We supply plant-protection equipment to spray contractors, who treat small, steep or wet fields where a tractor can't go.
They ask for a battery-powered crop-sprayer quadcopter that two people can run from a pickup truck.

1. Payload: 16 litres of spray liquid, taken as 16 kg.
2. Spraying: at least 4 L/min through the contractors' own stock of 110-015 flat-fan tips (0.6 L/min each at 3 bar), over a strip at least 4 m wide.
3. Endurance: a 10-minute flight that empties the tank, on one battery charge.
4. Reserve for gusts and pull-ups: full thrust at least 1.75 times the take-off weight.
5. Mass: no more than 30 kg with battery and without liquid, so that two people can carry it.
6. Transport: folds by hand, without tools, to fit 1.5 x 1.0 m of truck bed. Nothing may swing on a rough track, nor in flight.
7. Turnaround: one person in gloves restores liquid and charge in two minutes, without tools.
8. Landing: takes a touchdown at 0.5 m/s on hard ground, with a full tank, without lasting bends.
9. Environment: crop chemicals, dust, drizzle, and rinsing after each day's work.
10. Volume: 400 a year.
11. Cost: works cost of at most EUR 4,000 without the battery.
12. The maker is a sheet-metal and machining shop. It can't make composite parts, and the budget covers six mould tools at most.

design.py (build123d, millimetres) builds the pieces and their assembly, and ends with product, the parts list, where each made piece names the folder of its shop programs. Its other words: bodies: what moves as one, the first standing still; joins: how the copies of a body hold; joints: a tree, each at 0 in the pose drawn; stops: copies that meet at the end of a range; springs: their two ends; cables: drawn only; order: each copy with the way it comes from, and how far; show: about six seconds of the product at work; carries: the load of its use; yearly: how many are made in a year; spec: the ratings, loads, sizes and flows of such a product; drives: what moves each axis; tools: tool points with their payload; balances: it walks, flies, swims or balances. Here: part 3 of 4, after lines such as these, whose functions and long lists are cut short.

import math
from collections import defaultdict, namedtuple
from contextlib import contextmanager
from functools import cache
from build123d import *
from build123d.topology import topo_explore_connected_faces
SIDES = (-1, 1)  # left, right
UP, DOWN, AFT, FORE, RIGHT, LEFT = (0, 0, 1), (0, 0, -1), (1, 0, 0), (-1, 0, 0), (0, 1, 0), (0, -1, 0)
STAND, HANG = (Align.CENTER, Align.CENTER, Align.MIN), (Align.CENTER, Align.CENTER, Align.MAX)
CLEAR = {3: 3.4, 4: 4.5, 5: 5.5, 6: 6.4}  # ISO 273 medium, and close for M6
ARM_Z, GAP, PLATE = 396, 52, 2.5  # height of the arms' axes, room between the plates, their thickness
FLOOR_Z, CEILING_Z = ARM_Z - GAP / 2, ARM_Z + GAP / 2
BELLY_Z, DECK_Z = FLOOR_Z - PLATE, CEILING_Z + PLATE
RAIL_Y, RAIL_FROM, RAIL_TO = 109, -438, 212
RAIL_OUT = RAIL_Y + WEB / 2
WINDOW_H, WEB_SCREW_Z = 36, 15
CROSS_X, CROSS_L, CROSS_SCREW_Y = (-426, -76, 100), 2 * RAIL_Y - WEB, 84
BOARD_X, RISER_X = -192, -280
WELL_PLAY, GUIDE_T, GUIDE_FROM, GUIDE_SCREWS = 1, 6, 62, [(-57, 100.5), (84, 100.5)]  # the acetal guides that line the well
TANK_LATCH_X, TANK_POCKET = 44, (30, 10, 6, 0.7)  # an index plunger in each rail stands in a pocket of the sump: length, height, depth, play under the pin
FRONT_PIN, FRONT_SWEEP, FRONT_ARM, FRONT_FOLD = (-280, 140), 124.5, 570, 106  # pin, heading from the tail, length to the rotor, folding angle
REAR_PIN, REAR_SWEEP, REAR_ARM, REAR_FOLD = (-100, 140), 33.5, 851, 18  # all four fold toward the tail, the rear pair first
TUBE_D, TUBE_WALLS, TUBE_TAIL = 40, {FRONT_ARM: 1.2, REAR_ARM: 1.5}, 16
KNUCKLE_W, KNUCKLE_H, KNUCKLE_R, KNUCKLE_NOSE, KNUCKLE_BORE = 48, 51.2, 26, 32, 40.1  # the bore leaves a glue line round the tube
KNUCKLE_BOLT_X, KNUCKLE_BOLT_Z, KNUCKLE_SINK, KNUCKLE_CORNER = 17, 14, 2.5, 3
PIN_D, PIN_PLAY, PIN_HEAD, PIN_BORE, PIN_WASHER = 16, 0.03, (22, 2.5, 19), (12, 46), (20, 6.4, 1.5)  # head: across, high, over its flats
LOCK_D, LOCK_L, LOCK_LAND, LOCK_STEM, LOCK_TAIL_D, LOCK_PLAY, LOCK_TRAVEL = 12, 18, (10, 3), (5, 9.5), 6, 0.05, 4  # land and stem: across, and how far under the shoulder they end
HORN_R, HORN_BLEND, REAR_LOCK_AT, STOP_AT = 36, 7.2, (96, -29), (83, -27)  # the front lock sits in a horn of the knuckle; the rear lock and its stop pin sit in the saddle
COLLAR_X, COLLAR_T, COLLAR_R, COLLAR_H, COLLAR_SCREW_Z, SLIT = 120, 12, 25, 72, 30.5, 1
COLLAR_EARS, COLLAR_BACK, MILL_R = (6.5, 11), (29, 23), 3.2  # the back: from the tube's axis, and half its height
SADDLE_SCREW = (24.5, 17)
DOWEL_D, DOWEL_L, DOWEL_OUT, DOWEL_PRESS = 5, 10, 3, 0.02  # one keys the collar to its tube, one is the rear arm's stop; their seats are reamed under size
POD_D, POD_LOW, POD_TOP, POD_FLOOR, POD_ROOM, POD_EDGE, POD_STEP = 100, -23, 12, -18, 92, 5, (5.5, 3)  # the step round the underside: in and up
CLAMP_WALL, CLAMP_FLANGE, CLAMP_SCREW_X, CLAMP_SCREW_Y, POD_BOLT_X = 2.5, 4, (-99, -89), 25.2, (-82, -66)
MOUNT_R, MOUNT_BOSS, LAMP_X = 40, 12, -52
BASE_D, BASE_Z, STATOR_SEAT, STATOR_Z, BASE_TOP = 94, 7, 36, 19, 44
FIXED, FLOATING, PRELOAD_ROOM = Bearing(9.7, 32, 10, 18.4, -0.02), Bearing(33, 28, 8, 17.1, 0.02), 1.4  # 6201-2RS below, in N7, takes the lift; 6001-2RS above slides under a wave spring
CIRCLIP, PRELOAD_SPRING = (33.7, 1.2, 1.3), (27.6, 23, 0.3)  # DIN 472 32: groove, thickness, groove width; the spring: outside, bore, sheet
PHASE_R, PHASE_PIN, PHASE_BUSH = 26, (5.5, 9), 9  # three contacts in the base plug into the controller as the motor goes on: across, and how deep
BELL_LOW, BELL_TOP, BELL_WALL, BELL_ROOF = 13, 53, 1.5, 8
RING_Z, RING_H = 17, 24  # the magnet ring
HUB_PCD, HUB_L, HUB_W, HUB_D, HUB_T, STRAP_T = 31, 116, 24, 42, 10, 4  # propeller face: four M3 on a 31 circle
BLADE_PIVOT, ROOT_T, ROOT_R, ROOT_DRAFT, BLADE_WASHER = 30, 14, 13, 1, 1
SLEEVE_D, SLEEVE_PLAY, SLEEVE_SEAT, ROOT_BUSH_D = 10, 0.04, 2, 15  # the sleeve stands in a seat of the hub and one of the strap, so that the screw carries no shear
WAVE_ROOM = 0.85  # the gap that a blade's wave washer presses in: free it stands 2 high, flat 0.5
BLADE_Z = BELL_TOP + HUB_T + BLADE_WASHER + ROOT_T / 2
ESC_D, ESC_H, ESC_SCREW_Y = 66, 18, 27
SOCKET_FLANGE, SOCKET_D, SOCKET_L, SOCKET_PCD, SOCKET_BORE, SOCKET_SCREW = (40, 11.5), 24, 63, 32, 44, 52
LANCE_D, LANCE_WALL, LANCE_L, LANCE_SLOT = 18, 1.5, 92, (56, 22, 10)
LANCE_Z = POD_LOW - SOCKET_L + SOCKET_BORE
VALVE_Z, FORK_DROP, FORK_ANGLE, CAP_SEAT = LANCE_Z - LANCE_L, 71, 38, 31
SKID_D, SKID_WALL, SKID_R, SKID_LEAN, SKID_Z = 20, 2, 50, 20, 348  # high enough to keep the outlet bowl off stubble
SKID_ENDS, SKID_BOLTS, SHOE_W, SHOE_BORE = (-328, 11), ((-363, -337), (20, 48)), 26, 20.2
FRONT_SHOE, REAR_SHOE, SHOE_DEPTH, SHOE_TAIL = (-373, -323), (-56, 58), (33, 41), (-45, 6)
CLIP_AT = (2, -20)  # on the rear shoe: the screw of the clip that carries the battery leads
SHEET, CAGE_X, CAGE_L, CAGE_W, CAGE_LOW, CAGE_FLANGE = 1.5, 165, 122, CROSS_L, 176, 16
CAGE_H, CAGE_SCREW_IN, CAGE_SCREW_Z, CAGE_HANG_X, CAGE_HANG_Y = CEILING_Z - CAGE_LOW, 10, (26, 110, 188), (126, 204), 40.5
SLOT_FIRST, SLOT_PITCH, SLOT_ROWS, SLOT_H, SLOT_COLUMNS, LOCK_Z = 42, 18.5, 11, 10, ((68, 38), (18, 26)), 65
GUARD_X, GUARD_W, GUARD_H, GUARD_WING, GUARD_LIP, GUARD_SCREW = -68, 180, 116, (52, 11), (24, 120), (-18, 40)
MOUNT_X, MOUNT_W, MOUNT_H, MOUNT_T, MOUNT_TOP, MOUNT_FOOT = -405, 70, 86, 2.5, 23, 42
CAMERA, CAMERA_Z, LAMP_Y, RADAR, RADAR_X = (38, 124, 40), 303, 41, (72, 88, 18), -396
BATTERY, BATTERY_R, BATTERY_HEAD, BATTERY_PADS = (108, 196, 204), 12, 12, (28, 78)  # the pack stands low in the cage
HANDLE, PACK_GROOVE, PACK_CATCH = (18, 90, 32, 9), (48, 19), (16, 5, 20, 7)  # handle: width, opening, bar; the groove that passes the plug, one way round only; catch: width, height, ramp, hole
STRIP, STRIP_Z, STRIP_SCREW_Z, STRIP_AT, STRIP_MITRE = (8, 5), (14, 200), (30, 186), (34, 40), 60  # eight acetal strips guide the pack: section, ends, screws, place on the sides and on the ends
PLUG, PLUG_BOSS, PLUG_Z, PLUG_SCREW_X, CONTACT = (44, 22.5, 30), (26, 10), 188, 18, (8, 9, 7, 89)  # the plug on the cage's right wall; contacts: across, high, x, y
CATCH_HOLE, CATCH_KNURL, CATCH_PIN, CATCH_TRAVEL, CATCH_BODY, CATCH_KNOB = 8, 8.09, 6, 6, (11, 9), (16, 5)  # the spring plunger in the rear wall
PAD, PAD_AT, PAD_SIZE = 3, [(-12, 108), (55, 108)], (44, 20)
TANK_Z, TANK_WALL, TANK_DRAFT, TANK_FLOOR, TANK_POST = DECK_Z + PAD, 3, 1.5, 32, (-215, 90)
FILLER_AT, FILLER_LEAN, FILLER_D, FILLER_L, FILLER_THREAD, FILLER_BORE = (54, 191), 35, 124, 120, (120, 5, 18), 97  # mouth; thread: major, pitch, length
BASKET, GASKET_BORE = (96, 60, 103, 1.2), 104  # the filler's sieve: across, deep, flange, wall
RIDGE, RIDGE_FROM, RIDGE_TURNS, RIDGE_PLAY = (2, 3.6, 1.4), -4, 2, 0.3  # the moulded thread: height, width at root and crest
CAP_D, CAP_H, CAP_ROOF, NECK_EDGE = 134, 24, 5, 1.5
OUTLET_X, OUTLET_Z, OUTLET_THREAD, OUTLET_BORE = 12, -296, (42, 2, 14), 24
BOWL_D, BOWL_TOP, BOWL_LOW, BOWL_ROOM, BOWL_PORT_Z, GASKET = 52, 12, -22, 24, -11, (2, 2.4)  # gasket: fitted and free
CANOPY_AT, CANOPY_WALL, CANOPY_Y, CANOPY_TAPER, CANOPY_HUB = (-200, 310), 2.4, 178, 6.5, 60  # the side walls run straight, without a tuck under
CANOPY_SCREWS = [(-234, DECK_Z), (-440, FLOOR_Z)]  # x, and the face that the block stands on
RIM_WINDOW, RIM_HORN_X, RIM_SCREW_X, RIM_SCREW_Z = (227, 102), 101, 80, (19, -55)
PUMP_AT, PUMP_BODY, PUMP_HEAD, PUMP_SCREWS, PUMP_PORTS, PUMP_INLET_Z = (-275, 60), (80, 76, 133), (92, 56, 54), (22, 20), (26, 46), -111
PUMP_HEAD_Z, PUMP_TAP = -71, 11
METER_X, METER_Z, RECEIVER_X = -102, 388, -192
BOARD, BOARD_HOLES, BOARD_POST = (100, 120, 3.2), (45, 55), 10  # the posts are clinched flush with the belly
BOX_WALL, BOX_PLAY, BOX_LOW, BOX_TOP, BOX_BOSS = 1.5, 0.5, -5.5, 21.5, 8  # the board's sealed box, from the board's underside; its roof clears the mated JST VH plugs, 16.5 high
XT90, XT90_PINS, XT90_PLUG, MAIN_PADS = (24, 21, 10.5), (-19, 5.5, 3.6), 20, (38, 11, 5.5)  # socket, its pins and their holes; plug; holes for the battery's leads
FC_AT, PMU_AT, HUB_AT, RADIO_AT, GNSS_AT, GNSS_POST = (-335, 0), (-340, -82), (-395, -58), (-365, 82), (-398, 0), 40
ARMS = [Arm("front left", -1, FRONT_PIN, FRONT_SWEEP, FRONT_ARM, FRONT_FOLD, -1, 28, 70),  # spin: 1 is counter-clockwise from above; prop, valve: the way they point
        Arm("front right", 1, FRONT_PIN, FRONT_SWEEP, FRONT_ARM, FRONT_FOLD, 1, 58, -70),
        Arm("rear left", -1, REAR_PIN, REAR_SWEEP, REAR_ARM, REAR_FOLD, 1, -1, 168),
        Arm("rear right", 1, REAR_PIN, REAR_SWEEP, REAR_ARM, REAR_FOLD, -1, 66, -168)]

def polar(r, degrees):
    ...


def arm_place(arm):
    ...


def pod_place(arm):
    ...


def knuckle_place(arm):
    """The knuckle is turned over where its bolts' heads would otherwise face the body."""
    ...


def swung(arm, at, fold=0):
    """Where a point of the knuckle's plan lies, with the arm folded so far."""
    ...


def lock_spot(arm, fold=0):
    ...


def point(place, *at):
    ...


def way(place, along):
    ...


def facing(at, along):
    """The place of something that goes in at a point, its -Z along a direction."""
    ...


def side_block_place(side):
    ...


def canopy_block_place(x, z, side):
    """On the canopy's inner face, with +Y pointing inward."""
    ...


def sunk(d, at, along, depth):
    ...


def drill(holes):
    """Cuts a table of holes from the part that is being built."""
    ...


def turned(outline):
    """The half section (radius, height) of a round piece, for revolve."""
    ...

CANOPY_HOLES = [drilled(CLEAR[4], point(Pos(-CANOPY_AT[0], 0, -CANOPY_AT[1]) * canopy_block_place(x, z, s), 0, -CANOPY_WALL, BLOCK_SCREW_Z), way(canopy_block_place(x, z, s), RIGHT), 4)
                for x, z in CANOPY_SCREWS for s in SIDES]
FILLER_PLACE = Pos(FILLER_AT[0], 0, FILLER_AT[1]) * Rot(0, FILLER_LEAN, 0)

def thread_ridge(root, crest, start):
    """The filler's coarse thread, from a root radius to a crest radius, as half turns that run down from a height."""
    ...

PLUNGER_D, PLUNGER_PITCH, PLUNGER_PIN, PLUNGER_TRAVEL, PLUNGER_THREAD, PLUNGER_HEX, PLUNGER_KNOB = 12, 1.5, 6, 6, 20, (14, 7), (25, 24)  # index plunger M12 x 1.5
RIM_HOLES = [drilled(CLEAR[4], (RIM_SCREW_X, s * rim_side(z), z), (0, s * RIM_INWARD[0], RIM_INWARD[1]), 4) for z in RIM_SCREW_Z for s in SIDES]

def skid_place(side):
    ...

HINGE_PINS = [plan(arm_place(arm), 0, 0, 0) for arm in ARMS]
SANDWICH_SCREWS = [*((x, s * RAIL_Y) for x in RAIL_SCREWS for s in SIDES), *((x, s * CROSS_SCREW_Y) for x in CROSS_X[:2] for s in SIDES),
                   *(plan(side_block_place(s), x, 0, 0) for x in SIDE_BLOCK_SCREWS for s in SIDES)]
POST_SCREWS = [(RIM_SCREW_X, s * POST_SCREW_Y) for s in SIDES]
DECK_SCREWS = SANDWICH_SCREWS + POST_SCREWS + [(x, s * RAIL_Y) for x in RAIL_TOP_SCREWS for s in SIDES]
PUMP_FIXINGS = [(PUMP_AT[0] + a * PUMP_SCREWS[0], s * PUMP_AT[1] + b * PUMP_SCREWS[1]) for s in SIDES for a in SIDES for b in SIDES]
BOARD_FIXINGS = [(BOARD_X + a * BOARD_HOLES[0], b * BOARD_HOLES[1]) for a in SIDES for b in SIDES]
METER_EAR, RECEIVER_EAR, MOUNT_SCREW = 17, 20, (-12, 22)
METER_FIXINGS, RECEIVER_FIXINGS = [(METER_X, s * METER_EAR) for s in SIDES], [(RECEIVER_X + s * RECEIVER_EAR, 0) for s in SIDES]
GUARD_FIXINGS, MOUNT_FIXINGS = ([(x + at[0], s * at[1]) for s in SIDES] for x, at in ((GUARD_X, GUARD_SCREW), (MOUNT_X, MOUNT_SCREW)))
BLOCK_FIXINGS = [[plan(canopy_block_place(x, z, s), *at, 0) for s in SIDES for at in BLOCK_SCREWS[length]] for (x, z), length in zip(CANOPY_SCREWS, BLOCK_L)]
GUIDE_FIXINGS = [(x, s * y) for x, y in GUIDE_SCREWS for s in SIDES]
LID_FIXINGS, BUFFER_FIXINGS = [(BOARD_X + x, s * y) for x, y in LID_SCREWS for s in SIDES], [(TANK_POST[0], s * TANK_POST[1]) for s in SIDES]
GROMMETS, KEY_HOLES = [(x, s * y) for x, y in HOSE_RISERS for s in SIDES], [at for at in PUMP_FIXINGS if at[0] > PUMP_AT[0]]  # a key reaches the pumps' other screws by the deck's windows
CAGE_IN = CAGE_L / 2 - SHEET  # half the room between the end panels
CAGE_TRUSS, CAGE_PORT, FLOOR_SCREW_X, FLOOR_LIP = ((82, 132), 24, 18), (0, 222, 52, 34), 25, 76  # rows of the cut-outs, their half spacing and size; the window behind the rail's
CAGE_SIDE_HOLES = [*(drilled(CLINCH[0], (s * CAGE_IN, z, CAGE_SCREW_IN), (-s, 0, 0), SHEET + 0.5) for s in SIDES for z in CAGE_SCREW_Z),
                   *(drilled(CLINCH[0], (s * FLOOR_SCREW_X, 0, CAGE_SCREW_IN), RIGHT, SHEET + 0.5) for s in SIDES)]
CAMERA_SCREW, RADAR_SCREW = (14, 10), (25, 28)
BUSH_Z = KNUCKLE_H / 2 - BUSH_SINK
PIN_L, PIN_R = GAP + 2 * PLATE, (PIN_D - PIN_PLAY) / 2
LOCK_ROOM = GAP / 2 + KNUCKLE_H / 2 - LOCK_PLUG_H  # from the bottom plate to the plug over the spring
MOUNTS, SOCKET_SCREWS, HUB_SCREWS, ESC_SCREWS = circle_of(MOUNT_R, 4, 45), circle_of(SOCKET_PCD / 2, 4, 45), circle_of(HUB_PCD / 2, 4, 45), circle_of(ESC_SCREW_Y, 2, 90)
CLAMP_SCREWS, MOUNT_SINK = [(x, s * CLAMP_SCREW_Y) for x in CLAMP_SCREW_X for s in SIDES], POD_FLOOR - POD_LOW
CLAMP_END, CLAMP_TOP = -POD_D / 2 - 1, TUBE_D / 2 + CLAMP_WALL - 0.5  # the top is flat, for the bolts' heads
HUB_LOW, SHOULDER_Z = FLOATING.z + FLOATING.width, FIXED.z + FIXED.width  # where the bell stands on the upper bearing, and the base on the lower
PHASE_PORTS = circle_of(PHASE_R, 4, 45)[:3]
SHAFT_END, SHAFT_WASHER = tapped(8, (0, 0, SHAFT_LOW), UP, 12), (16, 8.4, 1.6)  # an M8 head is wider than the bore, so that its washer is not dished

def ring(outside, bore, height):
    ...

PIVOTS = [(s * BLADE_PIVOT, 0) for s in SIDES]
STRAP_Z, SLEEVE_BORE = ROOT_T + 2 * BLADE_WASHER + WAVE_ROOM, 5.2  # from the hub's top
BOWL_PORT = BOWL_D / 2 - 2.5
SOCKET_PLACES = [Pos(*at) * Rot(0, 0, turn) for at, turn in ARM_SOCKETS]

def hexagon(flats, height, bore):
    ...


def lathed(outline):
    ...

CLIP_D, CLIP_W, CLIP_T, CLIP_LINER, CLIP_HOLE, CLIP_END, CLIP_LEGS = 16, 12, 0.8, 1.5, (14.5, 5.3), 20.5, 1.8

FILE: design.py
def make_grommet(hole, bore, panel):
    r = hole / 2
    return lathed([(bore / 2, -2), (r - 1, -2), (r + 0.5, 0), (r, 0), (r, panel), (r + 2, panel), (r + 0.5, panel + 2), (bore / 2, panel + 2)])


def make_speed_controller():
    with BuildPart() as unit:
        Cylinder(ESC_D / 2, ESC_H, align=STAND)
        chamfer(unit.edges().filter_by(GeomType.CIRCLE), 1)
        drill([*(sunk(3, (*at, 0), UP, 7) for at in ESC_SCREWS), *(sunk(PHASE_PIN[0], (*at, ESC_H), DOWN, PHASE_PIN[1]) for at in PHASE_PORTS)])
    return unit.part


def make_lamp():
    with BuildPart() as lamp:
        with BuildSketch(Plane.XZ):
            with BuildLine():
                stem = Polyline((0, -16), (0, 8), (4, 8), (4, 0), (11, 0), (11, -5))
                RadiusArc(stem @ 1, stem @ 0, 11)
            make_face()
        revolve(axis=Axis.Z)
    return lamp.part


VALVE_SOCKET, VALVE_STUB, VALVE_CAP_Z, VALVE_LOW, VALVE_SCREW = 24, 12, -18, -44, (-14.5, 12)


def make_valve():
    """Nozzle body: a slit socket for the lance, and an anti-drip valve under a side cap."""
    with BuildPart() as valve:
        revolve(turned([(2.5, VALVE_LOW), (10, VALVE_LOW), (10, -3), (13, -3), (13, 0), (11, 0), (11, VALVE_SOCKET), (LANCE_D / 2, VALVE_SOCKET), (LANCE_D / 2, 0), (6.5, 0), (6.5, VALVE_STUB), (HOSE_D / 2, VALVE_STUB), (HOSE_D / 2, 0), (2.5, 0)]), Axis.Z)
        with Locations((VALVE_SCREW[0], 0, VALVE_SCREW[1])):
            Box(9, 10, 9)
            Cylinder(1.5, 10, rotation=(90, 0, 0), mode=Mode.SUBTRACT)
        with BuildSketch(Plane.XZ):
            with Locations(VALVE_SCREW):
                Circle(CLEAR[3] / 2)
        extrude(amount=-6, mode=Mode.SUBTRACT)
        with Locations((-13.5, 0, 3)):
            Box(13, 1, VALVE_SOCKET, align=STAND, mode=Mode.SUBTRACT)
        side = Plane(origin=(0, 0, VALVE_CAP_Z), x_dir=RIGHT, z_dir=AFT)
        for start, end, d in ((-12, -4, 16), (4, 15, 22), (15, 30, 34), (30, 45, 20)):
            with BuildSketch(side.offset(start)):
                Circle(d / 2)
                if d > 30:
                    with PolarLocations(d / 2, 6):
                        Circle(1.8)
            extrude(amount=end - start)
    return valve.part


def leg_place(side):
    """One leg of the Y piece; the spray leaves along -Z."""
    return Pos(0, 0, -FORK_DROP) * Rot(side * FORK_ANGLE, 0, 0)


def make_fork():
    with BuildPart() as fork:
        revolve(turned([(0, VALVE_LOW), (14, VALVE_LOW), (17, VALVE_LOW - 4), (17, VALVE_LOW - 23), (11, VALVE_LOW - 26), (9.5, -FORK_DROP - 4), (0, -FORK_DROP - 4)]), Axis.Z)
        with Locations((0, 0, VALVE_LOW - 15)):
            Box(4, 44, 16)
        with Locations(*(leg_place(s) for s in SIDES)):
            Cylinder(8.5, CAP_SEAT + 10, align=HANG)
        with Locations(*(leg_place(s) for s in SIDES)):
            Cylinder(2.4, CAP_SEAT + 10, align=HANG, mode=Mode.SUBTRACT)
        with Locations((0, 0, VALVE_LOW)):
            Cylinder(2.5, FORK_DROP + VALVE_LOW + 2, align=HANG, mode=Mode.SUBTRACT)
    return fork.part


def make_nozzle_cap():
    with BuildPart() as cap:
        revolve(turned([(8.5, 6), (15, 6), (15.5, -9), (11, -11), (10, -16), (4.5, -16), (4.5, -12), (8.5, -12)]), Axis.Z)
        with Locations(*((0, s * 17, -4) for s in SIDES)):
            Box(6, 7, 14)
    return cap.part


def make_nozzle_tip():
    with BuildPart() as tip:
        revolve(turned([(2, -10), (7.5, -10), (7.5, -12), (4.5, -12), (4.5, -19), (3.5, -20), (0.5, -20), (0.5, -17), (2, -15)]), Axis.Z)
        with Locations((0, 0, -20)):
            Box(12, 1, 3, mode=Mode.SUBTRACT)
    return tip.part


HOSE_D, HOSE_BORE, UNION_L, UNION_SLOPE, UNION_RUN, LANCE_ENTRY = 8, 5, 38, 30, 78, LANCE_Z - LANCE_SLOT[0]


def make_union():
    return lathed([(5, -UNION_L / 2), (7, -UNION_L / 2), (7, -6), (6, -3), (6, 3), (7, 6), (7, UNION_L / 2), (5, UNION_L / 2)])


def make_union_collars():
    """Both release collars and the liner between them"""
    half = [(5, UNION_L / 2), (6.5, UNION_L / 2), (6.5, UNION_L / 2 + 3.5), (HOSE_D / 2, UNION_L / 2 + 3.5)]
    return lathed([*half, *((r, -z) for r, z in reversed(half))])


def make_lance_hose():
    """From the middle of the union, through the lance's slot, into the valve; in the pod's coordinates."""
    run, rise = polar(UNION_RUN, UNION_SLOPE)
    with BuildPart() as hose:
        with BuildLine() as path:
            FilletPolyline((0, 0, VALVE_Z), (0, 0, LANCE_ENTRY), (-run, 0, LANCE_ENTRY + rise), radius=3 * HOSE_D)
        with BuildSketch(Plane.XY.offset(VALVE_Z)):
            Circle(HOSE_D / 2)
            Circle(HOSE_BORE / 2, mode=Mode.SUBTRACT)
        sweep(path=path.line)
    return hose.part


def make_release_collar():
    return lathed([(HOSE_D / 2, -5), (5.5, -5), (5.5, -4), (5, -4), (5, 1.2), (6.5, 1.2), (6.5, 3.5), (HOSE_D / 2, 3.5)])


PORT_D, FITTING_L, INLET_D = 9.73, 18.5, 12  # G1/8


def make_fitting():
    with BuildPart() as fitting:
        add(hexagon(14, 8, 8.1))
        revolve(turned([(3, -6), (PORT_D / 2, -6), (PORT_D / 2, 0), (6.8, 0), (6.8, FITTING_L - 0.6), (6.2, FITTING_L), (5, FITTING_L), (5, FITTING_L - 4), (5.5, FITTING_L - 4), (5.5, FITTING_L - 5), (4.05, FITTING_L - 5), (4.05, 2), (3, 2)]), Axis.Z)
    return fitting.part


def make_pump():
    """Diaphragm pump, hanging by its top face: +Y points outward, where the head overhangs with two outlets."""
    length, width, height = PUMP_BODY
    with BuildPart() as pump:
        with BuildSketch():
            RectangleRounded(length, width, 24)
        extrude(amount=-height)
        fillet(pump.edges().group_by(Axis.Z)[0], 9)
        with BuildSketch(Plane.XY.offset(PUMP_HEAD_Z)):
            RectangleRounded(*PUMP_HEAD[:2], 5, align=(Align.CENTER, Align.MIN))
        extrude(amount=PUMP_HEAD[2])
        revolve(turned([(0, -14), (4.05, -14), (4.05, -22), (16, -22), (16, -46), (19, -46), (19, -96), (4.05, -96), (4.05, -102), (1.5, -102), (1.5, -height), (0, -height)]), Axis.Z, mode=Mode.SUBTRACT)  # crank room, motor and breather
        drill([*(sunk(4, (a * PUMP_SCREWS[0], b * PUMP_SCREWS[1], 0), DOWN, PUMP_TAP) for a in SIDES for b in SIDES), *(sunk(PORT_D, (s * PUMP_PORTS[0], PUMP_PORTS[1], PUMP_HEAD_Z), UP, 9) for s in SIDES),
               sunk(INLET_D, (0, -width / 2, PUMP_INLET_Z), RIGHT, 14)])
    return pump.part


def make_pump_rotor():
    with BuildPart() as rotor:
        revolve(turned([(0, -14.2), (4, -14.2), (4, -50), (18, -50), (18, -92), (4, -92), (4, -101.8), (0, -101.8)]), Axis.Z)
        with Locations((1.5, 0, -34)):
            Cylinder(11, 14)  # the eccentric and its bearing
    return rotor.part


TEE_HALF, TEE_BRANCH = PUMP_AT[1] - PUMP_BODY[1] / 2, 34


def make_tee():
    with BuildPart() as tee:
        Cylinder(INLET_D / 2, 2 * TEE_HALF + 26, rotation=(90, 0, 0))
        Cylinder(9.5, 2 * TEE_HALF, rotation=(90, 0, 0))
        Cylinder(9, TEE_BRANCH, rotation=(0, 90, 0), align=STAND)
        Cylinder(4, 2 * TEE_HALF + 26, rotation=(90, 0, 0), mode=Mode.SUBTRACT)
        drill([sunk(7.9, (TEE_BRANCH, 0, 0), FORE, TEE_BRANCH), sunk(12.1, (TEE_BRANCH, 0, 0), FORE, 18)])
    return tee.part


METER_L = 44


def make_flow_meter():
    with BuildPart() as meter:
        with BuildSketch():
            RectangleRounded(26, METER_L, 4)
        extrude(amount=2 * (METER_Z - FLOOR_Z) + 4)
        drill([*(sunk(3, (0, s * METER_EAR, 0), UP, 7) for s in SIDES), sunk(8, (0, METER_L / 2, METER_Z - FLOOR_Z), LEFT, METER_L), *(sunk(12.1, (0, s * METER_L / 2, METER_Z - FLOOR_Z), (0, -s, 0), 14) for s in SIDES)])
    return meter.part


COUPLING_L, COUPLING_SEAT = 24, 8


def make_outlet_coupling():
    """Shuts when the hose is drawn out, so that the tank can be lifted off with liquid in it"""
    with BuildPart() as coupling:
        add(hexagon(17, 6, 7))
        revolve(turned([(3.5, -10), (6, -10), (6, 0), (8, 0), (8, 6), (9.5, 7), (9.5, COUPLING_L), (6.05, COUPLING_L), (6.05, COUPLING_SEAT), (3.5, COUPLING_SEAT)]), Axis.Z)
    return coupling.part


def sieve(d, wall, flange, length, ribs):
    """A basket from its flange (across, thick) on z = 0 to its floor at that height. The mesh in its windows isn't drawn"""
    r, toward = d / 2, math.copysign(1, length)
    with BuildPart() as basket:
        with Locations((0, 0, min(length, 0))):
            add(ring(d, d - 2 * wall, abs(length)))
        with Locations((0, 0, length - toward * wall / 2)):
            Cylinder(r, wall)
        add(ring(flange[0], d - 2 * wall, flange[1]))
        with Locations((0, 0, length - toward * (2 * wall + 0.3 * abs(length)))):
            with PolarLocations(r, ribs):
                Box(r, 2 * (r - wall) * math.sin(math.pi / ribs) - 2 * wall, 0.6 * abs(length), mode=Mode.SUBTRACT)
    return basket.part


THIMBLE, THIMBLE_Z = (17.6, 1.2, (OUTLET_BORE + 6, 1), 70), -1.5  # stands up through the spigot into the sump: across, wall, flange, height


def make_strainer_seal():
    """Moulded round the thimble's flange; it is the bowl's gasket too."""
    with BuildPart() as seal:
        add(ring(OUTLET_THREAD[0] - 0.1, OUTLET_BORE, GASKET[1]))
        with Locations((0, 0, THIMBLE_Z + GASKET[0])):
            Cylinder(THIMBLE[2][0] / 2, THIMBLE[2][1], align=STAND, mode=Mode.SUBTRACT)
    return seal.part


def make_filler_cap():
    bore = FILLER_THREAD[0] / 2 + RIDGE_PLAY
    with BuildPart() as cap:
        revolve(turned([(1, GASKET[0]), (bore, GASKET[0]), (bore, CAP_ROOF - CAP_H), (CAP_D / 2, CAP_ROOF - CAP_H), (CAP_D / 2, CAP_ROOF), (14, CAP_ROOF), (13, CAP_ROOF + 2), (1, CAP_ROOF + 2)]), Axis.Z)
        fillet(cap.edges().filter_by(GeomType.CIRCLE).filter_by(lambda e: e.radius > CAP_D / 2 - 2).sort_by(Axis.Z)[-1], 3)
        with Locations((0, 0, CAP_ROOF - CAP_H)):
            with PolarLocations(CAP_D / 2 - 1, 8, 22.5):
                Cylinder(2.5, CAP_H - 4, align=STAND)
        add(thread_ridge(bore, bore - RIDGE[0], RIDGE_FROM - FILLER_THREAD[1] / 2))
    return cap.part


def cased(length, width, height, holes=(), radius=4):
    """A unit in a plain case that stands on z = 0."""
    with BuildPart() as unit:
        with BuildSketch():
            RectangleRounded(length, width, radius)
        extrude(amount=height)
        chamfer(unit.edges().group_by(Axis.Z)[-1], 1)
        drill(holes)
    return unit.part


FC, PMU, BUS_HUB, RADIO, VIDEO, RECEIVER, GNSS = (73, 46, 18), (50, 35, 14), (44, 50, 14), (70, 50, 22), (36, 42, 20), (58, 52, 20), (50, 14)
# Sensors, drivers and lamps come with their leads moulded in. Each signal lead ends in a keyed plug, at the flight controller or the bus hub.
SIGNAL_PLUG, SIGNAL_NOSE, PORT_COLUMNS, PORT_ROWS = (7, 5, 5), (6, 3.6, 5), (5.5, 16.5), (5, 13)  # width, height, length


def port(at, out):
    """The place of a socket's mouth: Z points out of the case, and X is level, to the right if Z is upright."""
    return Location(Plane(origin=at, x_dir=RIGHT if out == UP else Vector(UP).cross(Vector(out)), z_dir=out))


FC_PORTS = {**{(name, s): port((FC[0] / 2, s * y, z), AFT) for name, (y, z) in zip(("pump", "rear arm", "sensor", "front arm"), ((y, z) for y in PORT_COLUMNS for z in PORT_ROWS)) for s in SIDES},
            "power": port((-5, -FC[1] / 2, FC[2] / 2), LEFT), "radio": port((-15, FC[1] / 2, FC[2] / 2), RIGHT), "bus": port((-FC[0] / 2, -8, PORT_ROWS[0]), FORE), "satellites": port((-20, 0, FC[2]), UP)}
HUB_PORTS = {"bus": port((0, BUS_HUB[1] / 2, PAD + PORT_ROWS[0]), RIGHT), **{name: port((BUS_HUB[0] / 2, y, BUS_HUB[2] / 2), AFT) for name, y in (("radar", 1), ("battery", 11))}}


def signal_nose(grip=0):
    """Two corners are cut off, so that it goes in one way only."""
    width, height, length = SIGNAL_NOSE
    with BuildPart() as nose:
        with BuildSketch() as section:
            Rectangle(width + grip, height + grip)
            chamfer(section.vertices().group_by(Axis.Y)[-1], 1)
        extrude(amount=-length)
    return nose.part


def make_signal_plug():
    with BuildPart() as plug:
        Box(*SIGNAL_PLUG, align=STAND)
        add(signal_nose(0.04))
    return plug.part


def socketed(size, ports):
    with BuildPart() as unit:
        add(cased(*size, radius=2))
        add([place * signal_nose() for place in ports.values()], mode=Mode.SUBTRACT)
    return unit.part


def make_radio():
    with BuildPart() as radio:
        add(cased(*RADIO))
        with BuildSketch(Plane.XY.offset(RADIO[2])):
            Circle(19)
            Circle(7, mode=Mode.SUBTRACT)
            with PolarLocations(13, 7):
                Rectangle(14, 2, rotation=25, mode=Mode.SUBTRACT)
        extrude(amount=-6, mode=Mode.SUBTRACT)  # its fan
    return radio.part


def make_receiver():
    """Hangs from its top face; the aerial is folded aft."""
    with BuildPart() as receiver:
        add(Rot(180, 0, 0) * cased(*RECEIVER, [sunk(3, (s * RECEIVER_EAR, 0, 0), UP, 7) for s in SIDES]))
        with Locations((-6, -20, 1 - RECEIVER[2])):
            Cylinder(4.5, 18, align=HANG)
        with Locations((-10, -20, -RECEIVER[2] - 11)):
            Cylinder(3.8, 92, rotation=(0, 90, 0), align=STAND)
    return receiver.part


def make_camera():
    """Looks along -X from its back face; a lamp sits each side of the lens."""
    with BuildPart() as camera:
        with BuildSketch(Plane.YZ):
            RectangleRounded(*CAMERA[1:], 10)
        extrude(amount=-CAMERA[0])
        chamfer(camera.edges().group_by(Axis.X)[0], 3)
        drill([sunk(18, (-CAMERA[0], 0, 0), AFT, 3), *(sunk(20, (-CAMERA[0], s * LAMP_Y, 0), AFT, 3) for s in SIDES), *(sunk(3, (0, s * CAMERA_SCREW[0], CAMERA_SCREW[1]), FORE, 7) for s in SIDES)])
    return camera.part


CATCH_HEIGHT, CONTACTS = LOCK_Z - PAD, [(s * CONTACT[2], CONTACT[3]) for s in SIDES]
PLUG_TOP, PLUG_BACK, PLUG_LEAD_Z = BATTERY[2] - 0.5, CAGE_W / 2 - SHEET, PLUG_Z - PAD  # in the pack's coordinates


def make_battery():
    """Slides down the cage's guides, and its groove down the plug. The ramp on its back lifts the catch's pin, which drops into the hole."""
    (width, high, ramp, hole), back, edge = PACK_CATCH, BATTERY[0] / 2, 10
    with BuildPart() as pack:
        with BuildSketch():
            RectangleRounded(*BATTERY[:2], BATTERY_R)
        extrude(amount=BATTERY[2])
        chamfer(pack.edges().group_by(Axis.Z)[0], edge)  # leads it into the cage, and clears the floor's nuts
        with Locations((0, BATTERY[1] / 2)):
            Box(PACK_GROOVE[0], 2 * PACK_GROOVE[1], BATTERY[2], align=STAND, mode=Mode.SUBTRACT)
        with BuildSketch(Plane.XZ):
            Polygon((back, 2 * edge), (back + high, 2 * edge + ramp), (back + high, CATCH_HEIGHT + width), (back, CATCH_HEIGHT + width), align=None)
        extrude(amount=width / 2, both=True)
        drill([sunk(hole, (back + high, 0, CATCH_HEIGHT), FORE, high)])
    return pack.part


def make_battery_head():
    """Its sockets look down the pack's groove; the handle takes four gloved fingers."""
    width, length, clear, bar = HANDLE
    with BuildPart() as head:
        add(cased(*BATTERY[:2], BATTERY_HEAD, radius=BATTERY_R))
        with BuildSketch(Plane.YZ) as handle:
            with Locations((0, BATTERY_HEAD)):
                Rectangle(length + 2 * bar, clear + bar, align=(Align.CENTER, Align.MIN))
                Rectangle(length, clear, align=(Align.CENTER, Align.MIN), mode=Mode.SUBTRACT)
            for out in (0, bar):
                fillet([v for v in handle.vertices() if abs(v.Y - BATTERY_HEAD - clear - out) < 0.01], 5 + out)
        extrude(amount=width / 2, both=True)
        drill([sunk(CONTACT[0], (*at, 0), UP, CONTACT[1]) for at in CONTACTS])
    return head.part


def make_battery_plug():
    """Stays on the cage's wall, and the pack mates with it as it comes down. Its contacts float, and have the data pins between them"""
    with BuildPart() as plug:
        with Locations((0, PLUG_BACK, PLUG_TOP)):
            Box(*PLUG, align=(Align.CENTER, Align.MAX, Align.MAX))
        with Locations(*((*at, PLUG_TOP) for at in CONTACTS)):
            Cylinder(CONTACT[0] / 2, CONTACT[1], align=STAND)
        chamfer(plug.edges().group_by(Axis.Z)[-1], 1.5)
        with BuildSketch(Plane.XZ.offset(-PLUG_BACK)):
            with Locations((0, PLUG_LEAD_Z)):
                SlotOverall(*PLUG_BOSS)
        extrude(amount=-3 * SHEET)
        drill(sunk(3, (s * PLUG_SCREW_X, PLUG_BACK, PLUG_LEAD_Z), LEFT, 8) for s in SIDES)
    return plug.part


def key_section(grip=0):
    """The XT90 outline: two corners are cut off on the minus side, so that it goes in one way only."""
    half, low, high = XT90[1] / 2 - 1 + grip, 1 - grip, XT90[2] - 1 + grip
    with BuildSketch(Plane.YZ) as section:
        Polygon((half, low), (half, high), (2.5 - half, high), (-half, high - 2.5), (-half, low + 2.5), (2.5 - half, low), align=None)
    return section.sketch


def make_arm_socket():
    with BuildPart() as socket:
        Box(*XT90, align=(Align.MAX, Align.CENTER, Align.MIN))
        extrude(key_section(), amount=11, dir=FORE, mode=Mode.SUBTRACT)
        with Locations(*((XT90_PINS[0], s * XT90_PINS[1]) for s in SIDES)):
            Cylinder(XT90_PINS[2] / 2 - 0.05, 3, align=HANG)
    return socket.part


def make_arm_plug():
    with BuildPart() as plug:
        with Locations((0, 0, 0.3)):
            Box(XT90_PLUG, XT90[1], XT90[2] - 0.6, align=(Align.MIN, Align.CENTER, Align.MIN))
        extrude(key_section(0.02), amount=10.5, dir=FORE)
    return plug.part


def make_radar():
    """Hangs from its top face and looks down."""
    with BuildPart() as radar:
        add(Rot(180, 0, 0) * cased(*RADAR, [sunk(3, (MOUNT_X + RADAR_SCREW[0] - RADAR_X, s * RADAR_SCREW[1], 0), UP, 7) for s in SIDES], 8))
    return radar.part


def make_gnss():
    with BuildPart() as puck:
        Cylinder(GNSS[0] / 2, GNSS[1], align=STAND)
        fillet(puck.edges().group_by(Axis.Z)[-1], 5)
        Cylinder(2, 6, align=HANG)
    return puck.part


BUFFER_H = TANK_Z + TANK_FLOOR - DECK_Z


def make_buffer():
    return lathed([(0, 9), (3, 9), (3, 0), (10, 0), (9, BUFFER_H), (0, BUFFER_H)])


# ================================================================ Where each copy goes, in the order of assembly

PLACES, BODIES, JOINS, STEPS = defaultdict(list), defaultdict(list, frame=[]), [], [[]]
SCREWS = {}


def copies(piece, places, body="frame"):
    names = [f"{piece}-{len(PLACES[piece]) + k + 1}" for k in range(len(places))]
    PLACES[piece] += places
    BODIES[body] += names
    return names


def step(names, come, travel):
    STEPS[-1].append({"put": names, "from": list(come), "travel": travel})
    return names


def put(piece, place, come=UP, travel=40, body="frame", **joins):
    """One copy, or several that come the same way. A word such as glue="Pod-1" joins them to that copy."""
    names = step(copies(piece, place if isinstance(place, list) else [place], body), come, travel)
    JOINS.extend([name, other, how] for how, other in joins.items() for name in names)
    return names[0]


def screw(standard, size, length, places, along, body="frame", **joins):
    """Screws whose heads bear at these points, all driven in one direction. Each that stays in goes in with medium thread locker; only the rotors' are listed, as glue"""
    piece = f"{'Cap' if standard == CAP else 'Button'} screw M{size}x{length}"
    SCREWS[piece] = standard, size, length
    return put(piece, [facing(at, along) for at in places], [-v for v in along], length + 2, body, **joins)


def first_of(piece, body):
    return next(name for name in BODIES[body] if name.rsplit("-", 1)[0] == piece)


def level(places, z):
    return [(*at, z) for at in places]


@contextmanager
def group(name, come, travel):
    STEPS.append([])
    yield
    steps = STEPS.pop()
    STEPS[0].append({"group": name, "steps": steps})
    step([f"@{name}"], come, travel)


def standing(at, along):
    """The place of a flat piece that stands upright, its X along a level direction."""
    return Location(Plane(origin=at, x_dir=along, z_dir=Vector(along).cross(Vector(UP))))


CAP, BUTTON = "ISO4762", "ISO7380"
BOARD_PLACE, MOUNT_LOW = Pos(BOARD_X, 0, BELLY_Z + BOARD_POST), BELLY_Z - MOUNT_H
BOARD_TOP, TANK_PLACE = BOARD_PLACE * Pos(0, 0, BOARD[2]), Pos(0, 0, TANK_Z)
BOWL_PLACE, CAP_PLACE = TANK_PLACE * Pos(OUTLET_X, 0, OUTLET_Z), TANK_PLACE * FILLER_PLACE
BATTERY_PLACE, VIDEO_X = Pos(CAGE_X, 0, CAGE_LOW + PAD), MOUNT_X + 2 * MOUNT_T + 1 + VIDEO[0] / 2
FC_PLACE, HUB_PLACE, CATCH_PLACE = Pos(*FC_AT, DECK_Z + PAD), Pos(*HUB_AT, DECK_Z), facing((CAGE_X + CAGE_L / 2, 0, CAGE_LOW + LOCK_Z), FORE)
CLIP_PLACE = Location(Plane(origin=(CLIP_AT[0], RAIL_Y + SHOE_W / 2, BELLY_Z + CLIP_AT[1] - CLIP_HOLE[0]), x_dir=UP, z_dir=RIGHT))


def pump_place(side):
    return Pos(PUMP_AT[0], side * PUMP_AT[1], BELLY_Z) * Rot(0, 0, 90 - side * 90)


def union_place(arm):
    """Z runs up the hose, toward the arm."""
    return pod_place(arm) * Pos(0, 0, LANCE_ENTRY) * Rot(0, UNION_SLOPE - 90, 0) * Pos(0, 0, UNION_RUN)


def rotor_place(arm):
    return Pos(pod_place(arm).position) * Rot(0, 0, arm.prop)


def blade_place(arm, k):
    return rotor_place(arm) * Rot(0, 0, 180 * k) * Pos(BLADE_PIVOT, 0, BLADE_Z)


def lock_place(arm):
    return Pos(*lock_spot(arm), FLOOR_Z)


def plunger_place(side):
    return facing((TANK_LATCH_X, side * RAIL_OUT, ARM_Z), (0, -side, 0))


def build_frame():
    plate = put("Bottom plate", Pos(0, 0, BELLY_Z))
    put("Clinch nut", [Pos(*at, FLOOR_Z) for at in MOUNT_FIXINGS + GUARD_FIXINGS], UP, 10, press=plate)
    put("Board standoff", [Pos(*at, BELLY_Z) for at in BOARD_FIXINGS], DOWN, 12, press=plate)
    put("Hose grommet", [Pos(*at, BELLY_Z) for at in GROMMETS], UP, 10, snap=plate)
    with group("rails", UP, 20):
        put("Cross member", [standing((x, 0, ARM_Z), RIGHT) for x in CROSS_X])
        for s, hand in zip(SIDES, ("left", "right")):
            put("Rail", standing((0, s * RAIL_Y, ARM_Z), AFT), (0, s, 0), 15)
            screw(BUTTON, 4, 16, [(x, s * RAIL_OUT, ARM_Z + z * WEB_SCREW_Z) for x in CROSS_X for z in SIDES], (0, -s, 0))
            step(copies("Plunger body", [plunger_place(s)]) + copies("Plunger pin", [plunger_place(s)], f"{hand} tank latch"), (0, s, 0), 30)
    put("Side block", [side_block_place(s) * Rot(90, 0, 0) for s in SIDES])
    screw(BUTTON, 4, 10, level(SANDWICH_SCREWS, BELLY_Z), UP)
    put("Front canopy block", [canopy_block_place(*CANOPY_SCREWS[1], s) for s in SIDES])
    screw(BUTTON, 3, 8, level(BLOCK_FIXINGS[1], BELLY_Z), UP)


def fit_sensors():
    bracket = put("Camera bracket", standing((MOUNT_X + MOUNT_T, 0, BELLY_Z), LEFT), DOWN)
    screw(BUTTON, 3, 8, level(MOUNT_FIXINGS, BELLY_Z - MOUNT_T), UP)
    put("Tank guard", standing((GUARD_X, 0, BELLY_Z), LEFT), DOWN)
    screw(BUTTON, 3, 6, level(GUARD_FIXINGS, BELLY_Z - SHEET), UP)
    window = lambda y: facing((MOUNT_X - CAMERA[0] + 3, y, CAMERA_Z), AFT)
    step(copies("Camera", [Pos(MOUNT_X, 0, CAMERA_Z)]) + copies("Camera window", [window(0)]) + copies("Landing lamp", [window(s * LAMP_Y) for s in SIDES]), FORE, 40)
    screw(BUTTON, 3, 8, [(MOUNT_X + MOUNT_T, s * CAMERA_SCREW[0], CAMERA_Z + CAMERA_SCREW[1]) for s in SIDES], FORE)
    put("Terrain radar", Pos(RADAR_X, 0, MOUNT_LOW), DOWN)
    screw(BUTTON, 3, 8, [(MOUNT_X + RADAR_SCREW[0], s * RADAR_SCREW[1], MOUNT_LOW + MOUNT_T) for s in SIDES], DOWN)
    put("Video link", Pos(VIDEO_X, 0, MOUNT_LOW + MOUNT_T), AFT, 50, glue=bracket)  # on mounting tape
    put("Flow meter", Pos(METER_X, 0, FLOOR_Z))
    screw(BUTTON, 3, 8, level(METER_FIXINGS, BELLY_Z), UP)
    put("Receiver", Pos(RECEIVER_X, 0, BELLY_Z), DOWN)
    screw(BUTTON, 3, 8, level(RECEIVER_FIXINGS, FLOOR_Z), DOWN)


def fit_board():
    tray = put("Board tray", BOARD_PLACE, UP, 20)
    with group("power board", UP, 60):
        board = put("Power board", BOARD_PLACE)
        sockets = [put("Arm socket", BOARD_TOP * place, UP, 10, solder=board) for place in SOCKET_PLACES]
    put("Board cover", BOARD_PLACE, glue=tray)
    screw(BUTTON, 3, 25, level(BOARD_FIXINGS, BOARD_PLACE.position.Z + BOX_TOP), DOWN)
    return sockets


def fit_pumps():
    with group("pumps", DOWN, 60):
        for s, hand in zip(SIDES, ("left", "right")):
            place = pump_place(s)
            case, _ = step(copies("Pump", [place]) + copies("Pump rotor", [place], f"{hand} pump"), (0, s, 0), 30)
            if s < 0:
                tee = put("Suction tee", Pos(PUMP_AT[0], 0, place.position.Z + PUMP_INLET_Z), RIGHT, 20)
            JOINS.append([tee, case, "press"])  # pushed into O-rings, and kept there by the two pumps
            for a in SIDES:
                port = place * Pos(a * PUMP_PORTS[0], PUMP_PORTS[1], PUMP_HEAD_Z) * Rot(180, 0, 0)
                step(copies("Pump fitting", [port]) + copies("Fitting collar", [port * Pos(0, 0, FITTING_L)]), DOWN, 10)
    screw(BUTTON, 4, 12, level(PUMP_FIXINGS, FLOOR_Z), DOWN)


def build_motor(arm):
    pod, rotor, body, spins = pod_place(arm), rotor_place(arm), f"{arm.name} arm", f"{arm.name} rotor"
    at = lambda z: pod * Pos(0, 0, z)
    with group(f"{arm.name} motor", UP, 25):
        base = put("Motor base", pod, body=body)
        put("Bearing spring", at(HUB_LOW), DOWN, 40, body)
        step(copies("Bearing outer ring", [at(FLOATING.z)], body) + copies("Bearing inner ring", [at(FLOATING.z)], spins), DOWN, 40)
        put("Bearing spacer", at(SHOULDER_Z), DOWN, 30, spins)
        outer, _ = step(copies("Thrust outer ring", [at(FIXED.z)], body) + copies("Thrust inner ring", [at(FIXED.z)], spins), DOWN, 20)
        JOINS.append([outer, base, "press"])
        put("Circlip", at(FIXED.z - CIRCLIP[1]), DOWN, 10, body)
        put("Phase pin", [pod * Pos(*spot) for spot in PHASE_PORTS], DOWN, 10, body, press=base)
        stator, _ = step(copies("Stator", [at(STATOR_Z)], body) + copies("Windings", [at(STATOR_Z)], body), UP, 35)
        JOINS.append([stator, base, "glue"])  # retaining compound
        with group(f"{arm.name} bell", UP, 45):
            bell = put("Bell", rotor, body=spins)
            put("Magnet ring", rotor * Pos(0, 0, RING_Z), DOWN, 35, spins, glue=bell)
            shaft = put("Rotor shaft", rotor, UP, 50, spins, press=bell)
        put("Shaft washer", at(FIXED.z - SHAFT_WASHER[2]), DOWN, 10, spins)
        screw(BUTTON, 8, 12, [point(pod, 0, 0, FIXED.z - SHAFT_WASHER[2])], UP, spins, glue=shaft)
    screw(CAP, 4, 30, [point(pod, *spot, POD_FLOOR) for spot in MOUNTS], UP, body, glue=base)


def fit_lance(arm):
    pod, body = pod_place(arm), f"{arm.name} arm"
    put("Lance socket", pod * Pos(0, 0, POD_LOW), DOWN, 20, body)
    screw(CAP, 3, 16, [point(pod, *at, POD_LOW - SOCKET_FLANGE[1]) for at in SOCKET_SCREWS], UP, body)
    lance = put("Lance tube", pod * Pos(0, 0, LANCE_Z), DOWN, 50, body)
    screw(CAP, 3, 5, [point(pod, -SOCKET_D / 2, 0, POD_LOW - SOCKET_SCREW)], way(pod, AFT), body)
    valve = Pos(*point(pod, 0, 0, VALVE_Z)) * Rot(0, 0, arm.valve)
    legs = [valve * leg_place(s) * Pos(0, 0, -CAP_SEAT) for s in SIDES]
    unit = step(copies("Nozzle valve", [valve], body) + copies("Nozzle fork", [valve], body) + copies("Nozzle cap", legs, body) + copies("Nozzle tip", legs, body), DOWN, 30)
    JOINS.append([unit[0], lance, "clamp"])
    screw(CAP, 3, 10, [point(valve, VALVE_SCREW[0], 5, VALVE_SCREW[1])], way(valve, LEFT), body)
    union = union_place(arm)
    hose = copies("Lance hose", [pod], body)
    STEPS[-1].append({"put": hose, "in_place": "threaded"})
    _, collars = step(copies("Hose union", [union], body) + copies("Union collars", [union], body), way(union, UP), 24)
    JOINS.extend([hose[0], end, "press"] for end in (unit[0], collars))  # both ends are push-in fittings, with collet and O-ring


def fit_collar(arm, tube):
    """The cap's two screws are tightened last, with the arm on its hinge and the lock pin in its hole."""
    place, body = standing(point(arm_place(arm), COLLAR_X, 0, 0), way(arm_place(arm), (0, -arm.side, 0))), f"{arm.name} arm"
    with group(f"{arm.name} collar", way(place, AFT), 30):
        collar = put("Collar", place, body=body, clamp=tube)
        put("Dowel", facing(point(place, TUBE_D / 2 - 2, 0, 0), way(place, FORE)), way(place, AFT), 15, body, press=collar)
        saddle = put("Saddle", knuckle_place(arm), way(arm_place(arm), FORE), 20, body)
        screw(CAP, 4, 20, [point(knuckle_place(arm), COLLAR_X + COLLAR_T / 2, -SADDLE_SCREW[0], s * SADDLE_SCREW[1]) for s in SIDES], way(arm_place(arm), FORE), body)
    put("Collar cap", place, way(place, FORE), 30, body, clamp=tube)
    screw(CAP, 4, 16, [point(place, -COLLAR_EARS[0], s * COLLAR_SCREW_Z, 0) for s in SIDES], way(place, AFT), body)
    return saddle

def build_arm(arm):
    """Built on the bench, and slid in between the plates. Gives the piece that holds its lock."""
    knuckle, pod, body, front = knuckle_place(arm), pod_place(arm), f"{arm.name} arm", arm.pin == FRONT_PIN
    with group(body, way(pod, AFT), 160):
        block = put("Front knuckle" if front else "Knuckle", knuckle, body=body)
        tube = put("Front arm tube" if front else "Rear arm tube", arm_place(arm), way(pod, AFT), 55, body, glue=block)
        screw(CAP, 4, 45, [point(knuckle, KNUCKLE_BOLT_X, KNUCKLE_W / 2 - KNUCKLE_SINK, s * KNUCKLE_BOLT_Z) for s in SIDES], way(knuckle, LEFT), body)
        for s in SIDES:
            put("Hinge bush", facing(point(arm_place(arm), 0, 0, s * BUSH_Z), (0, 0, -s)), (0, 0, s), 15, body, press=block)
        holder = block if front else fit_collar(arm, tube)
        put("Pod", pod, DOWN, 40, body)
        put("Pod clamp", pod, UP, 30, body)
        screw(CAP, 3, 12, [point(pod, *at, SLIT / 2 + CLAMP_FLANGE) for at in CLAMP_SCREWS], DOWN, body)
        screw(CAP, 3, 45, [point(pod, x, 0, CLAMP_TOP) for x in POD_BOLT_X], DOWN, body)
        put("Speed controller", pod * Pos(0, 0, POD_FLOOR), UP, 35, body)
        screw(BUTTON, 3, 10, [point(pod, *at, POD_LOW) for at in ESC_SCREWS], UP, body)
        put("Position lamp", pod * Pos(LAMP_X, 0, POD_LOW), DOWN, 12, body)
        build_motor(arm)
        fit_lance(arm)
    return holder


def fit_arms(sockets):
    for arm, socket, place, at in zip(ARMS, sockets, SOCKET_PLACES, HINGE_PINS):
        holder, body, lock = build_arm(arm), f"{arm.name} arm", lock_place(arm)
        put("Hinge pin", Pos(*at, BELLY_Z), DOWN, PIN_L + 5)
        put("Large washer", Pos(*at, DECK_Z), UP, 10)
        screw(BUTTON, 6, 12, [(*at, DECK_Z + PIN_WASHER[2])], DOWN)
        if arm.pin == REAR_PIN:
            put("Dowel", Pos(*swung(arm, STOP_AT), ARM_Z - KNUCKLE_H / 2 - DOWEL_OUT), DOWN, 12, body, press=holder)
        put("Lock pin", lock, UP, 70, f"{arm.name} lock")
        put("Lock spring", lock * Pos(0, 0, LOCK_L), UP, 40, body)
        put("Lock plug", lock * Pos(0, 0, LOCK_ROOM), UP, 10, body, press=holder)
        plug = copies("Arm plug", [BOARD_TOP * place])
        STEPS[-1].append({"put": plug, "path": [*([[-28, 0, 0], [0, 10 * arm.side, 0]] if arm.pin == FRONT_PIN else [[0, 12 * arm.side, 0]]), [0, 0, 110]]})
        JOINS.append([*plug, socket, "press"])  # this and the signal plugs hold by their sprung contacts
    put("Deck lid", Pos(BOARD_X, 0, DECK_Z))
    screw(BUTTON, 3, 6, level(LID_FIXINGS, DECK_Z + SHEET), DOWN)


def fit_deck():
    put("Rim post", [standing((RIM_SCREW_X, 0, ARM_Z), (0, s, 0)) for s in SIDES], travel=70)
    screw(BUTTON, 4, 10, level(POST_SCREWS, BELLY_Z), UP)
    with group("deck", UP, 90):
        deck = put("Top plate", Pos(0, 0, CEILING_Z))
        put("Clinch nut", [facing((*at, CEILING_Z), UP) for at in LID_FIXINGS], DOWN, 10, press=deck)
        put("Tank guide", [Pos(0, 0, CEILING_Z - GUIDE_T / 2) * Rot(90 - s * 90, 0, 0) for s in SIDES], DOWN, 10)
        screw(BUTTON, 3, 8, level(GUIDE_FIXINGS, DECK_Z), DOWN)
        put("Rear canopy block", [canopy_block_place(*CANOPY_SCREWS[0], s) for s in SIDES])
        screw(BUTTON, 3, 8, level(BLOCK_FIXINGS[0], CEILING_Z), UP)
        put("Aerial post", Pos(*GNSS_AT, DECK_Z))
        screw(BUTTON, 4, 10, [(*GNSS_AT, CEILING_Z)], UP)
        put("Satellite receiver", Pos(*GNSS_AT, DECK_Z + GNSS_POST), UP, 10)
        foam = put("Damping pad", Pos(*FC_AT, DECK_Z), glue=deck)
        controller = put("Flight controller", FC_PLACE, glue=foam)
        _, hub, _ = (put(piece, Pos(*at, DECK_Z), glue=deck) for piece, at in (("Power module", PMU_AT), ("Bus hub", HUB_AT), ("Data radio", RADIO_AT)))  # on mounting tape
        put("Tank buffer", [Pos(*at, DECK_Z) for at in BUFFER_FIXINGS], UP, 10)
        screw(BUTTON, 6, 10, level(BUFFER_FIXINGS, CEILING_Z), UP)
        put("Pad", [Pos(x, s * y, DECK_Z) for x, y in PAD_AT for s in SIDES], glue=deck)
    screw(BUTTON, 4, 10, level(DECK_SCREWS, DECK_Z), DOWN)
    for unit, place, ports in ((controller, FC_PLACE, FC_PORTS), (hub, HUB_PLACE, HUB_PORTS)):
        for mouth in ports.values():
            put("Signal plug", place * mouth, way(mouth, UP), 7, press=unit)


def fit_guides(wall, offset):
    """Two strips on a wall whose inner face lies at z = 0 and looks along +Z, screwed from outside."""
    for s in SIDES:
        strip = wall * Pos(s * offset, 0, 0)
        put("Battery guide", strip, way(wall, UP), 10)
        screw(BUTTON, 3, 6, [point(strip, 0, z, -SHEET) for z in STRIP_SCREW_Z], way(wall, UP))


def fit_cage():
    heights = [ARM_Z + s * WEB_SCREW_Z for s in SIDES]
    with group("cage", DOWN, 80):
        floor = put("Cage floor", Pos(CAGE_X, 0, CAGE_LOW - SHEET))
        put("Pad", [Pos(CAGE_X + a * BATTERY_PADS[0], s * BATTERY_PADS[1], CAGE_LOW) for a in SIDES for s in SIDES], glue=floor)
        for s, hand in zip(SIDES, ("left", "right")):
            place = standing((CAGE_X, s * CAGE_W / 2, CAGE_LOW), (s, 0, 0))
            with group(f"{hand} cage side", UP, 40):
                panel = put("Cage side", place)
                for hole in CAGE_SIDE_HOLES:
                    inward = Vector(way(place, hole.along))
                    put("Clinch nut", facing(Vector(point(place, *hole.at)) + inward * SHEET, -inward), tuple(inward), 5, press=panel)
                fit_guides(place * Pos(0, 0, SHEET), STRIP_AT[0])
                if s > 0:
                    put("Battery plug", BATTERY_PLACE, LEFT, 15)
                    screw(BUTTON, 3, 8, [point(place, a * PLUG_SCREW_X, PLUG_Z, 0) for a in SIDES], LEFT)
        screw(BUTTON, 3, 5, [(CAGE_X + a * FLOOR_SCREW_X, s * (CAGE_W / 2 - CAGE_SCREW_IN), CAGE_LOW - SHEET) for a in SIDES for s in SIDES], UP)
        for a, which in zip(SIDES, ("front", "rear")):
            with group(f"{which} cage end", (a, 0, 0), 40):
                panel = put("Cage end", standing((CAGE_X + a * CAGE_IN, 0, CAGE_LOW), (0, a, 0)))
                fit_guides(standing((CAGE_X + a * CAGE_IN, 0, CAGE_LOW), (0, -a, 0)), STRIP_AT[1])
                if a > 0:
                    catch, _ = step(copies("Catch body", [CATCH_PLACE]) + copies("Catch pin", [CATCH_PLACE], "battery catch"), AFT, 15)
                    JOINS.append([catch, panel, "press"])
            screw(BUTTON, 3, 5, [(CAGE_X + a * CAGE_L / 2, s * (CAGE_W / 2 - CAGE_SCREW_IN), CAGE_LOW + z) for s in SIDES for z in CAGE_SCREW_Z], (-a, 0, 0))
    for s in SIDES:
        screw(BUTTON, 4, 8, [(x, s * (CAGE_W / 2 - SHEET), z) for x in CAGE_HANG_X for z in heights], (0, s, 0))
    screw(BUTTON, 4, 8, [(CAGE_X - CAGE_IN, s * CAGE_HANG_Y, z) for s in SIDES for z in heights], FORE)


def fit_skids():
    for s, piece in zip(SIDES, ("Left skid", "Right skid")):
        cross = [sum(pair) / 2 for pair in SKID_BOLTS]
        with group(piece.lower(), DOWN, 60):
            skid, shoes = put(piece, skid_place(s)), standing((0, s * RAIL_Y, BELLY_Z), AFT)
            put("Front shoe", shoes, AFT, 55, clamp=skid)
            put("Rear shoe", shoes, FORE, 55)
            screw(BUTTON, 4, 35, [(x, s * (RAIL_Y - SHOE_W / 2), SKID_Z) for x in cross], (0, s, 0))
            put("Lock nut", [facing((x, s * (RAIL_Y + SHOE_W / 2), SKID_Z), (0, -s, 0)) for x in cross], (0, s, 0), 12)
        screw(CAP, 5, 45, [(x, s * RAIL_Y, BELLY_Z - SHOE_DEPTH[0]) for pair in SKID_BOLTS for x in pair], UP)
        screw(BUTTON, 4, 16, [(SHOE_TAIL[0], s * RAIL_Y, BELLY_Z - SHOE_TAIL[1])], UP)
    step(copies("Clip band", [CLIP_PLACE]) + copies("Clip liner", [CLIP_PLACE]), RIGHT, 15)
    screw(BUTTON, 5, 10, [point(CLIP_PLACE, CLIP_HOLE[0], 0, CLIP_LEGS)], LEFT)


def fit_covers():
    for piece, place, holes in (("Canopy", Pos(CANOPY_AT[0], 0, CANOPY_AT[1]), CANOPY_HOLES), ("Rim", Pos(0, 0, ARM_Z), RIM_HOLES)):
        put(piece, place, UP, 240)
        for hole in holes:
            screw(BUTTON, 4, 10, [point(place, *hole.at)], hole.along)


def fit_propeller(arm):
    rotor, body = rotor_place(arm), f"{arm.name} rotor"
    on_pivots = lambda z: [rotor * Pos(*at, BELL_TOP + HUB_T + z) for at in PIVOTS]
    hub = put("Hub", rotor * Pos(0, 0, BELL_TOP), UP, 10, body)
    screw(CAP, 3, 16, [point(rotor, *at, BELL_TOP + HUB_T) for at in HUB_SCREWS], DOWN, body, glue=first_of("Bell", body))
    put("Blade sleeve", on_pivots(-SLEEVE_SEAT), UP, 10, body)
    put("Blade washer", on_pivots(0), UP, 25, body)
    for k in (0, 1):  # the two are paired by their moment about the pivot, to 20 g mm
        name, place = f"{arm.name} blade {k + 1}", blade_place(arm, k)
        with group(name, UP, 25):
            bush = put("Blade bush", place * Pos(0, 0, -ROOT_T / 2), body=name)
            put("Blade CCW" if arm.spin > 0 else "Blade CW", place, UP, 20, name, overmould=bush)
    put("Blade washer", on_pivots(BLADE_WASHER + ROOT_T), UP, 10, body)
    put("Blade spring", on_pivots(STRAP_Z - WAVE_ROOM), UP, 10, body)
    put("Strap", rotor * Pos(0, 0, BELL_TOP + HUB_T + STRAP_Z), UP, 10, body)
    screw(CAP, 5, 30, [place.position for place in on_pivots(STRAP_Z + STRAP_T)], DOWN, body, glue=hub)


def fit_tank_and_battery():
    with group("tank", UP, 340):
        tank = put("Tank", TANK_PLACE)
        put("Outlet spigot", BOWL_PLACE, DOWN, 10, weld=tank)
        step(copies("Strainer", [BOWL_PLACE * Pos(0, 0, THIMBLE_Z)]) + copies("Strainer seal", [BOWL_PLACE * Pos(0, 0, -GASKET[0])]), DOWN, THIMBLE[3] + 5)
        put("Outlet bowl", BOWL_PLACE, DOWN, 16)
        put("Outlet coupling", facing(point(BOWL_PLACE, 0, BOWL_PORT, BOWL_PORT_Z), LEFT), RIGHT, 14)
    STEPS[-1][-1]["aside"] = {f"Plunger pin-{k + 1}": [0, s * PLUNGER_TRAVEL, 0] for k, s in enumerate(SIDES)}
    JOINS.extend([tank, seat, "rests"] for seat in [f"Pad-{k + 1}" for k in range(2 * len(PAD_AT))] + ["Tank buffer-1", "Tank buffer-2"])
    put("Filler basket", CAP_PLACE, way(CAP_PLACE, UP), BASKET[1] + 5, rests=tank)
    step(copies("Filler cap", [CAP_PLACE], "cap") + copies("Cap gasket", [CAP_PLACE * Pos(0, 0, GASKET[0] - GASKET[1])], "cap"), way(CAP_PLACE, UP), 24)
    STEPS[-1][-1] |= {"lead": FILLER_THREAD[1], "at": list(CAP_PLACE.position)}
    case, head = step(copies("Battery", [BATTERY_PLACE]) + copies("Battery head", [BATTERY_PLACE * Pos(0, 0, BATTERY[2])]), UP, 290)
    JOINS.append([head, case, "glue"])  # one unit, closed by its maker
    STEPS[-1][-1]["aside"] = {"Catch pin-1": [CATCH_TRAVEL, 0, 0]}


build_frame()
fit_sensors()
SOCKETS = fit_board()
fit_pumps()
fit_deck()
fit_arms(SOCKETS)
fit_cage()
fit_skids()
fit_covers()
for each in ARMS:
    fit_propeller(each)
fit_tank_and_battery()

# ================================================================ Leads and hoses
# Where they pass a window's edge or a hinge, the leads wear braided sleeving and are tied in bundles; neither is drawn

RED, BLACK, GREY, CLEAR_HOSE, SUCTION = "red rubber", "black rubber", "dark grey rubber", "#dfe3e6 plastic", "#cfcdb0 plastic"


def cable(d, finish, corners, wide=None):
    """A lead from corner to corner, each a (body, point) or a point of the frame. Corners are rounded to three diameters, or to the radius that wide gives for their number."""
    corners = [c if len(tuple(c)) == 2 else ("frame", c) for c in corners]
    spots = [Vector(at) for _, at in corners]
    ways = [(b - a).normalized() for a, b in zip(spots, spots[1:])]
    cuts = [0, *((wide or {}).get(k, 3 * d + 0.2) * math.tan(math.radians(a.get_angle(b)) / 2) for k, (a, b) in enumerate(zip(ways, ways[1:]), 1)), 0]
    through = []
    for k, along in enumerate(ways):
        ends = [(corners[k][0], spots[k] + along * cuts[k]), (corners[k + 1][0], spots[k + 1] - along * cuts[k + 1])]
        through += [[body, [round(v, 2) for v in at], [round(v, 4) for v in along]] for body, at in ends[:1 + ((ends[1][1] - ends[0][1]).length > 1)]]
    return {"d": d, "finish": finish, "through": through}


RISERS = {"pump": (RISER_X + 4, 44), "sensor": (RISER_X - 2, 52), "rear arm": (RISER_X + 4, 62), "front arm": (RISER_X - 2, 70)}  # where the signal leads come up through the deck


def plugged(place, out=0):
    """A point on the lead of the signal plug at that place."""
    return point(place, 0, 0, SIGNAL_PLUG[2] + out)


def to_controller(name, side, z):
    """From a height under the deck, up through its window, to a plug in the flight controller's back."""
    (x, y), end = RISERS[name], plugged(FC_PLACE * FC_PORTS[name, side])
    return [(x, side * y, z), (x, side * y, end[2]), (x, *end[1:]), end]
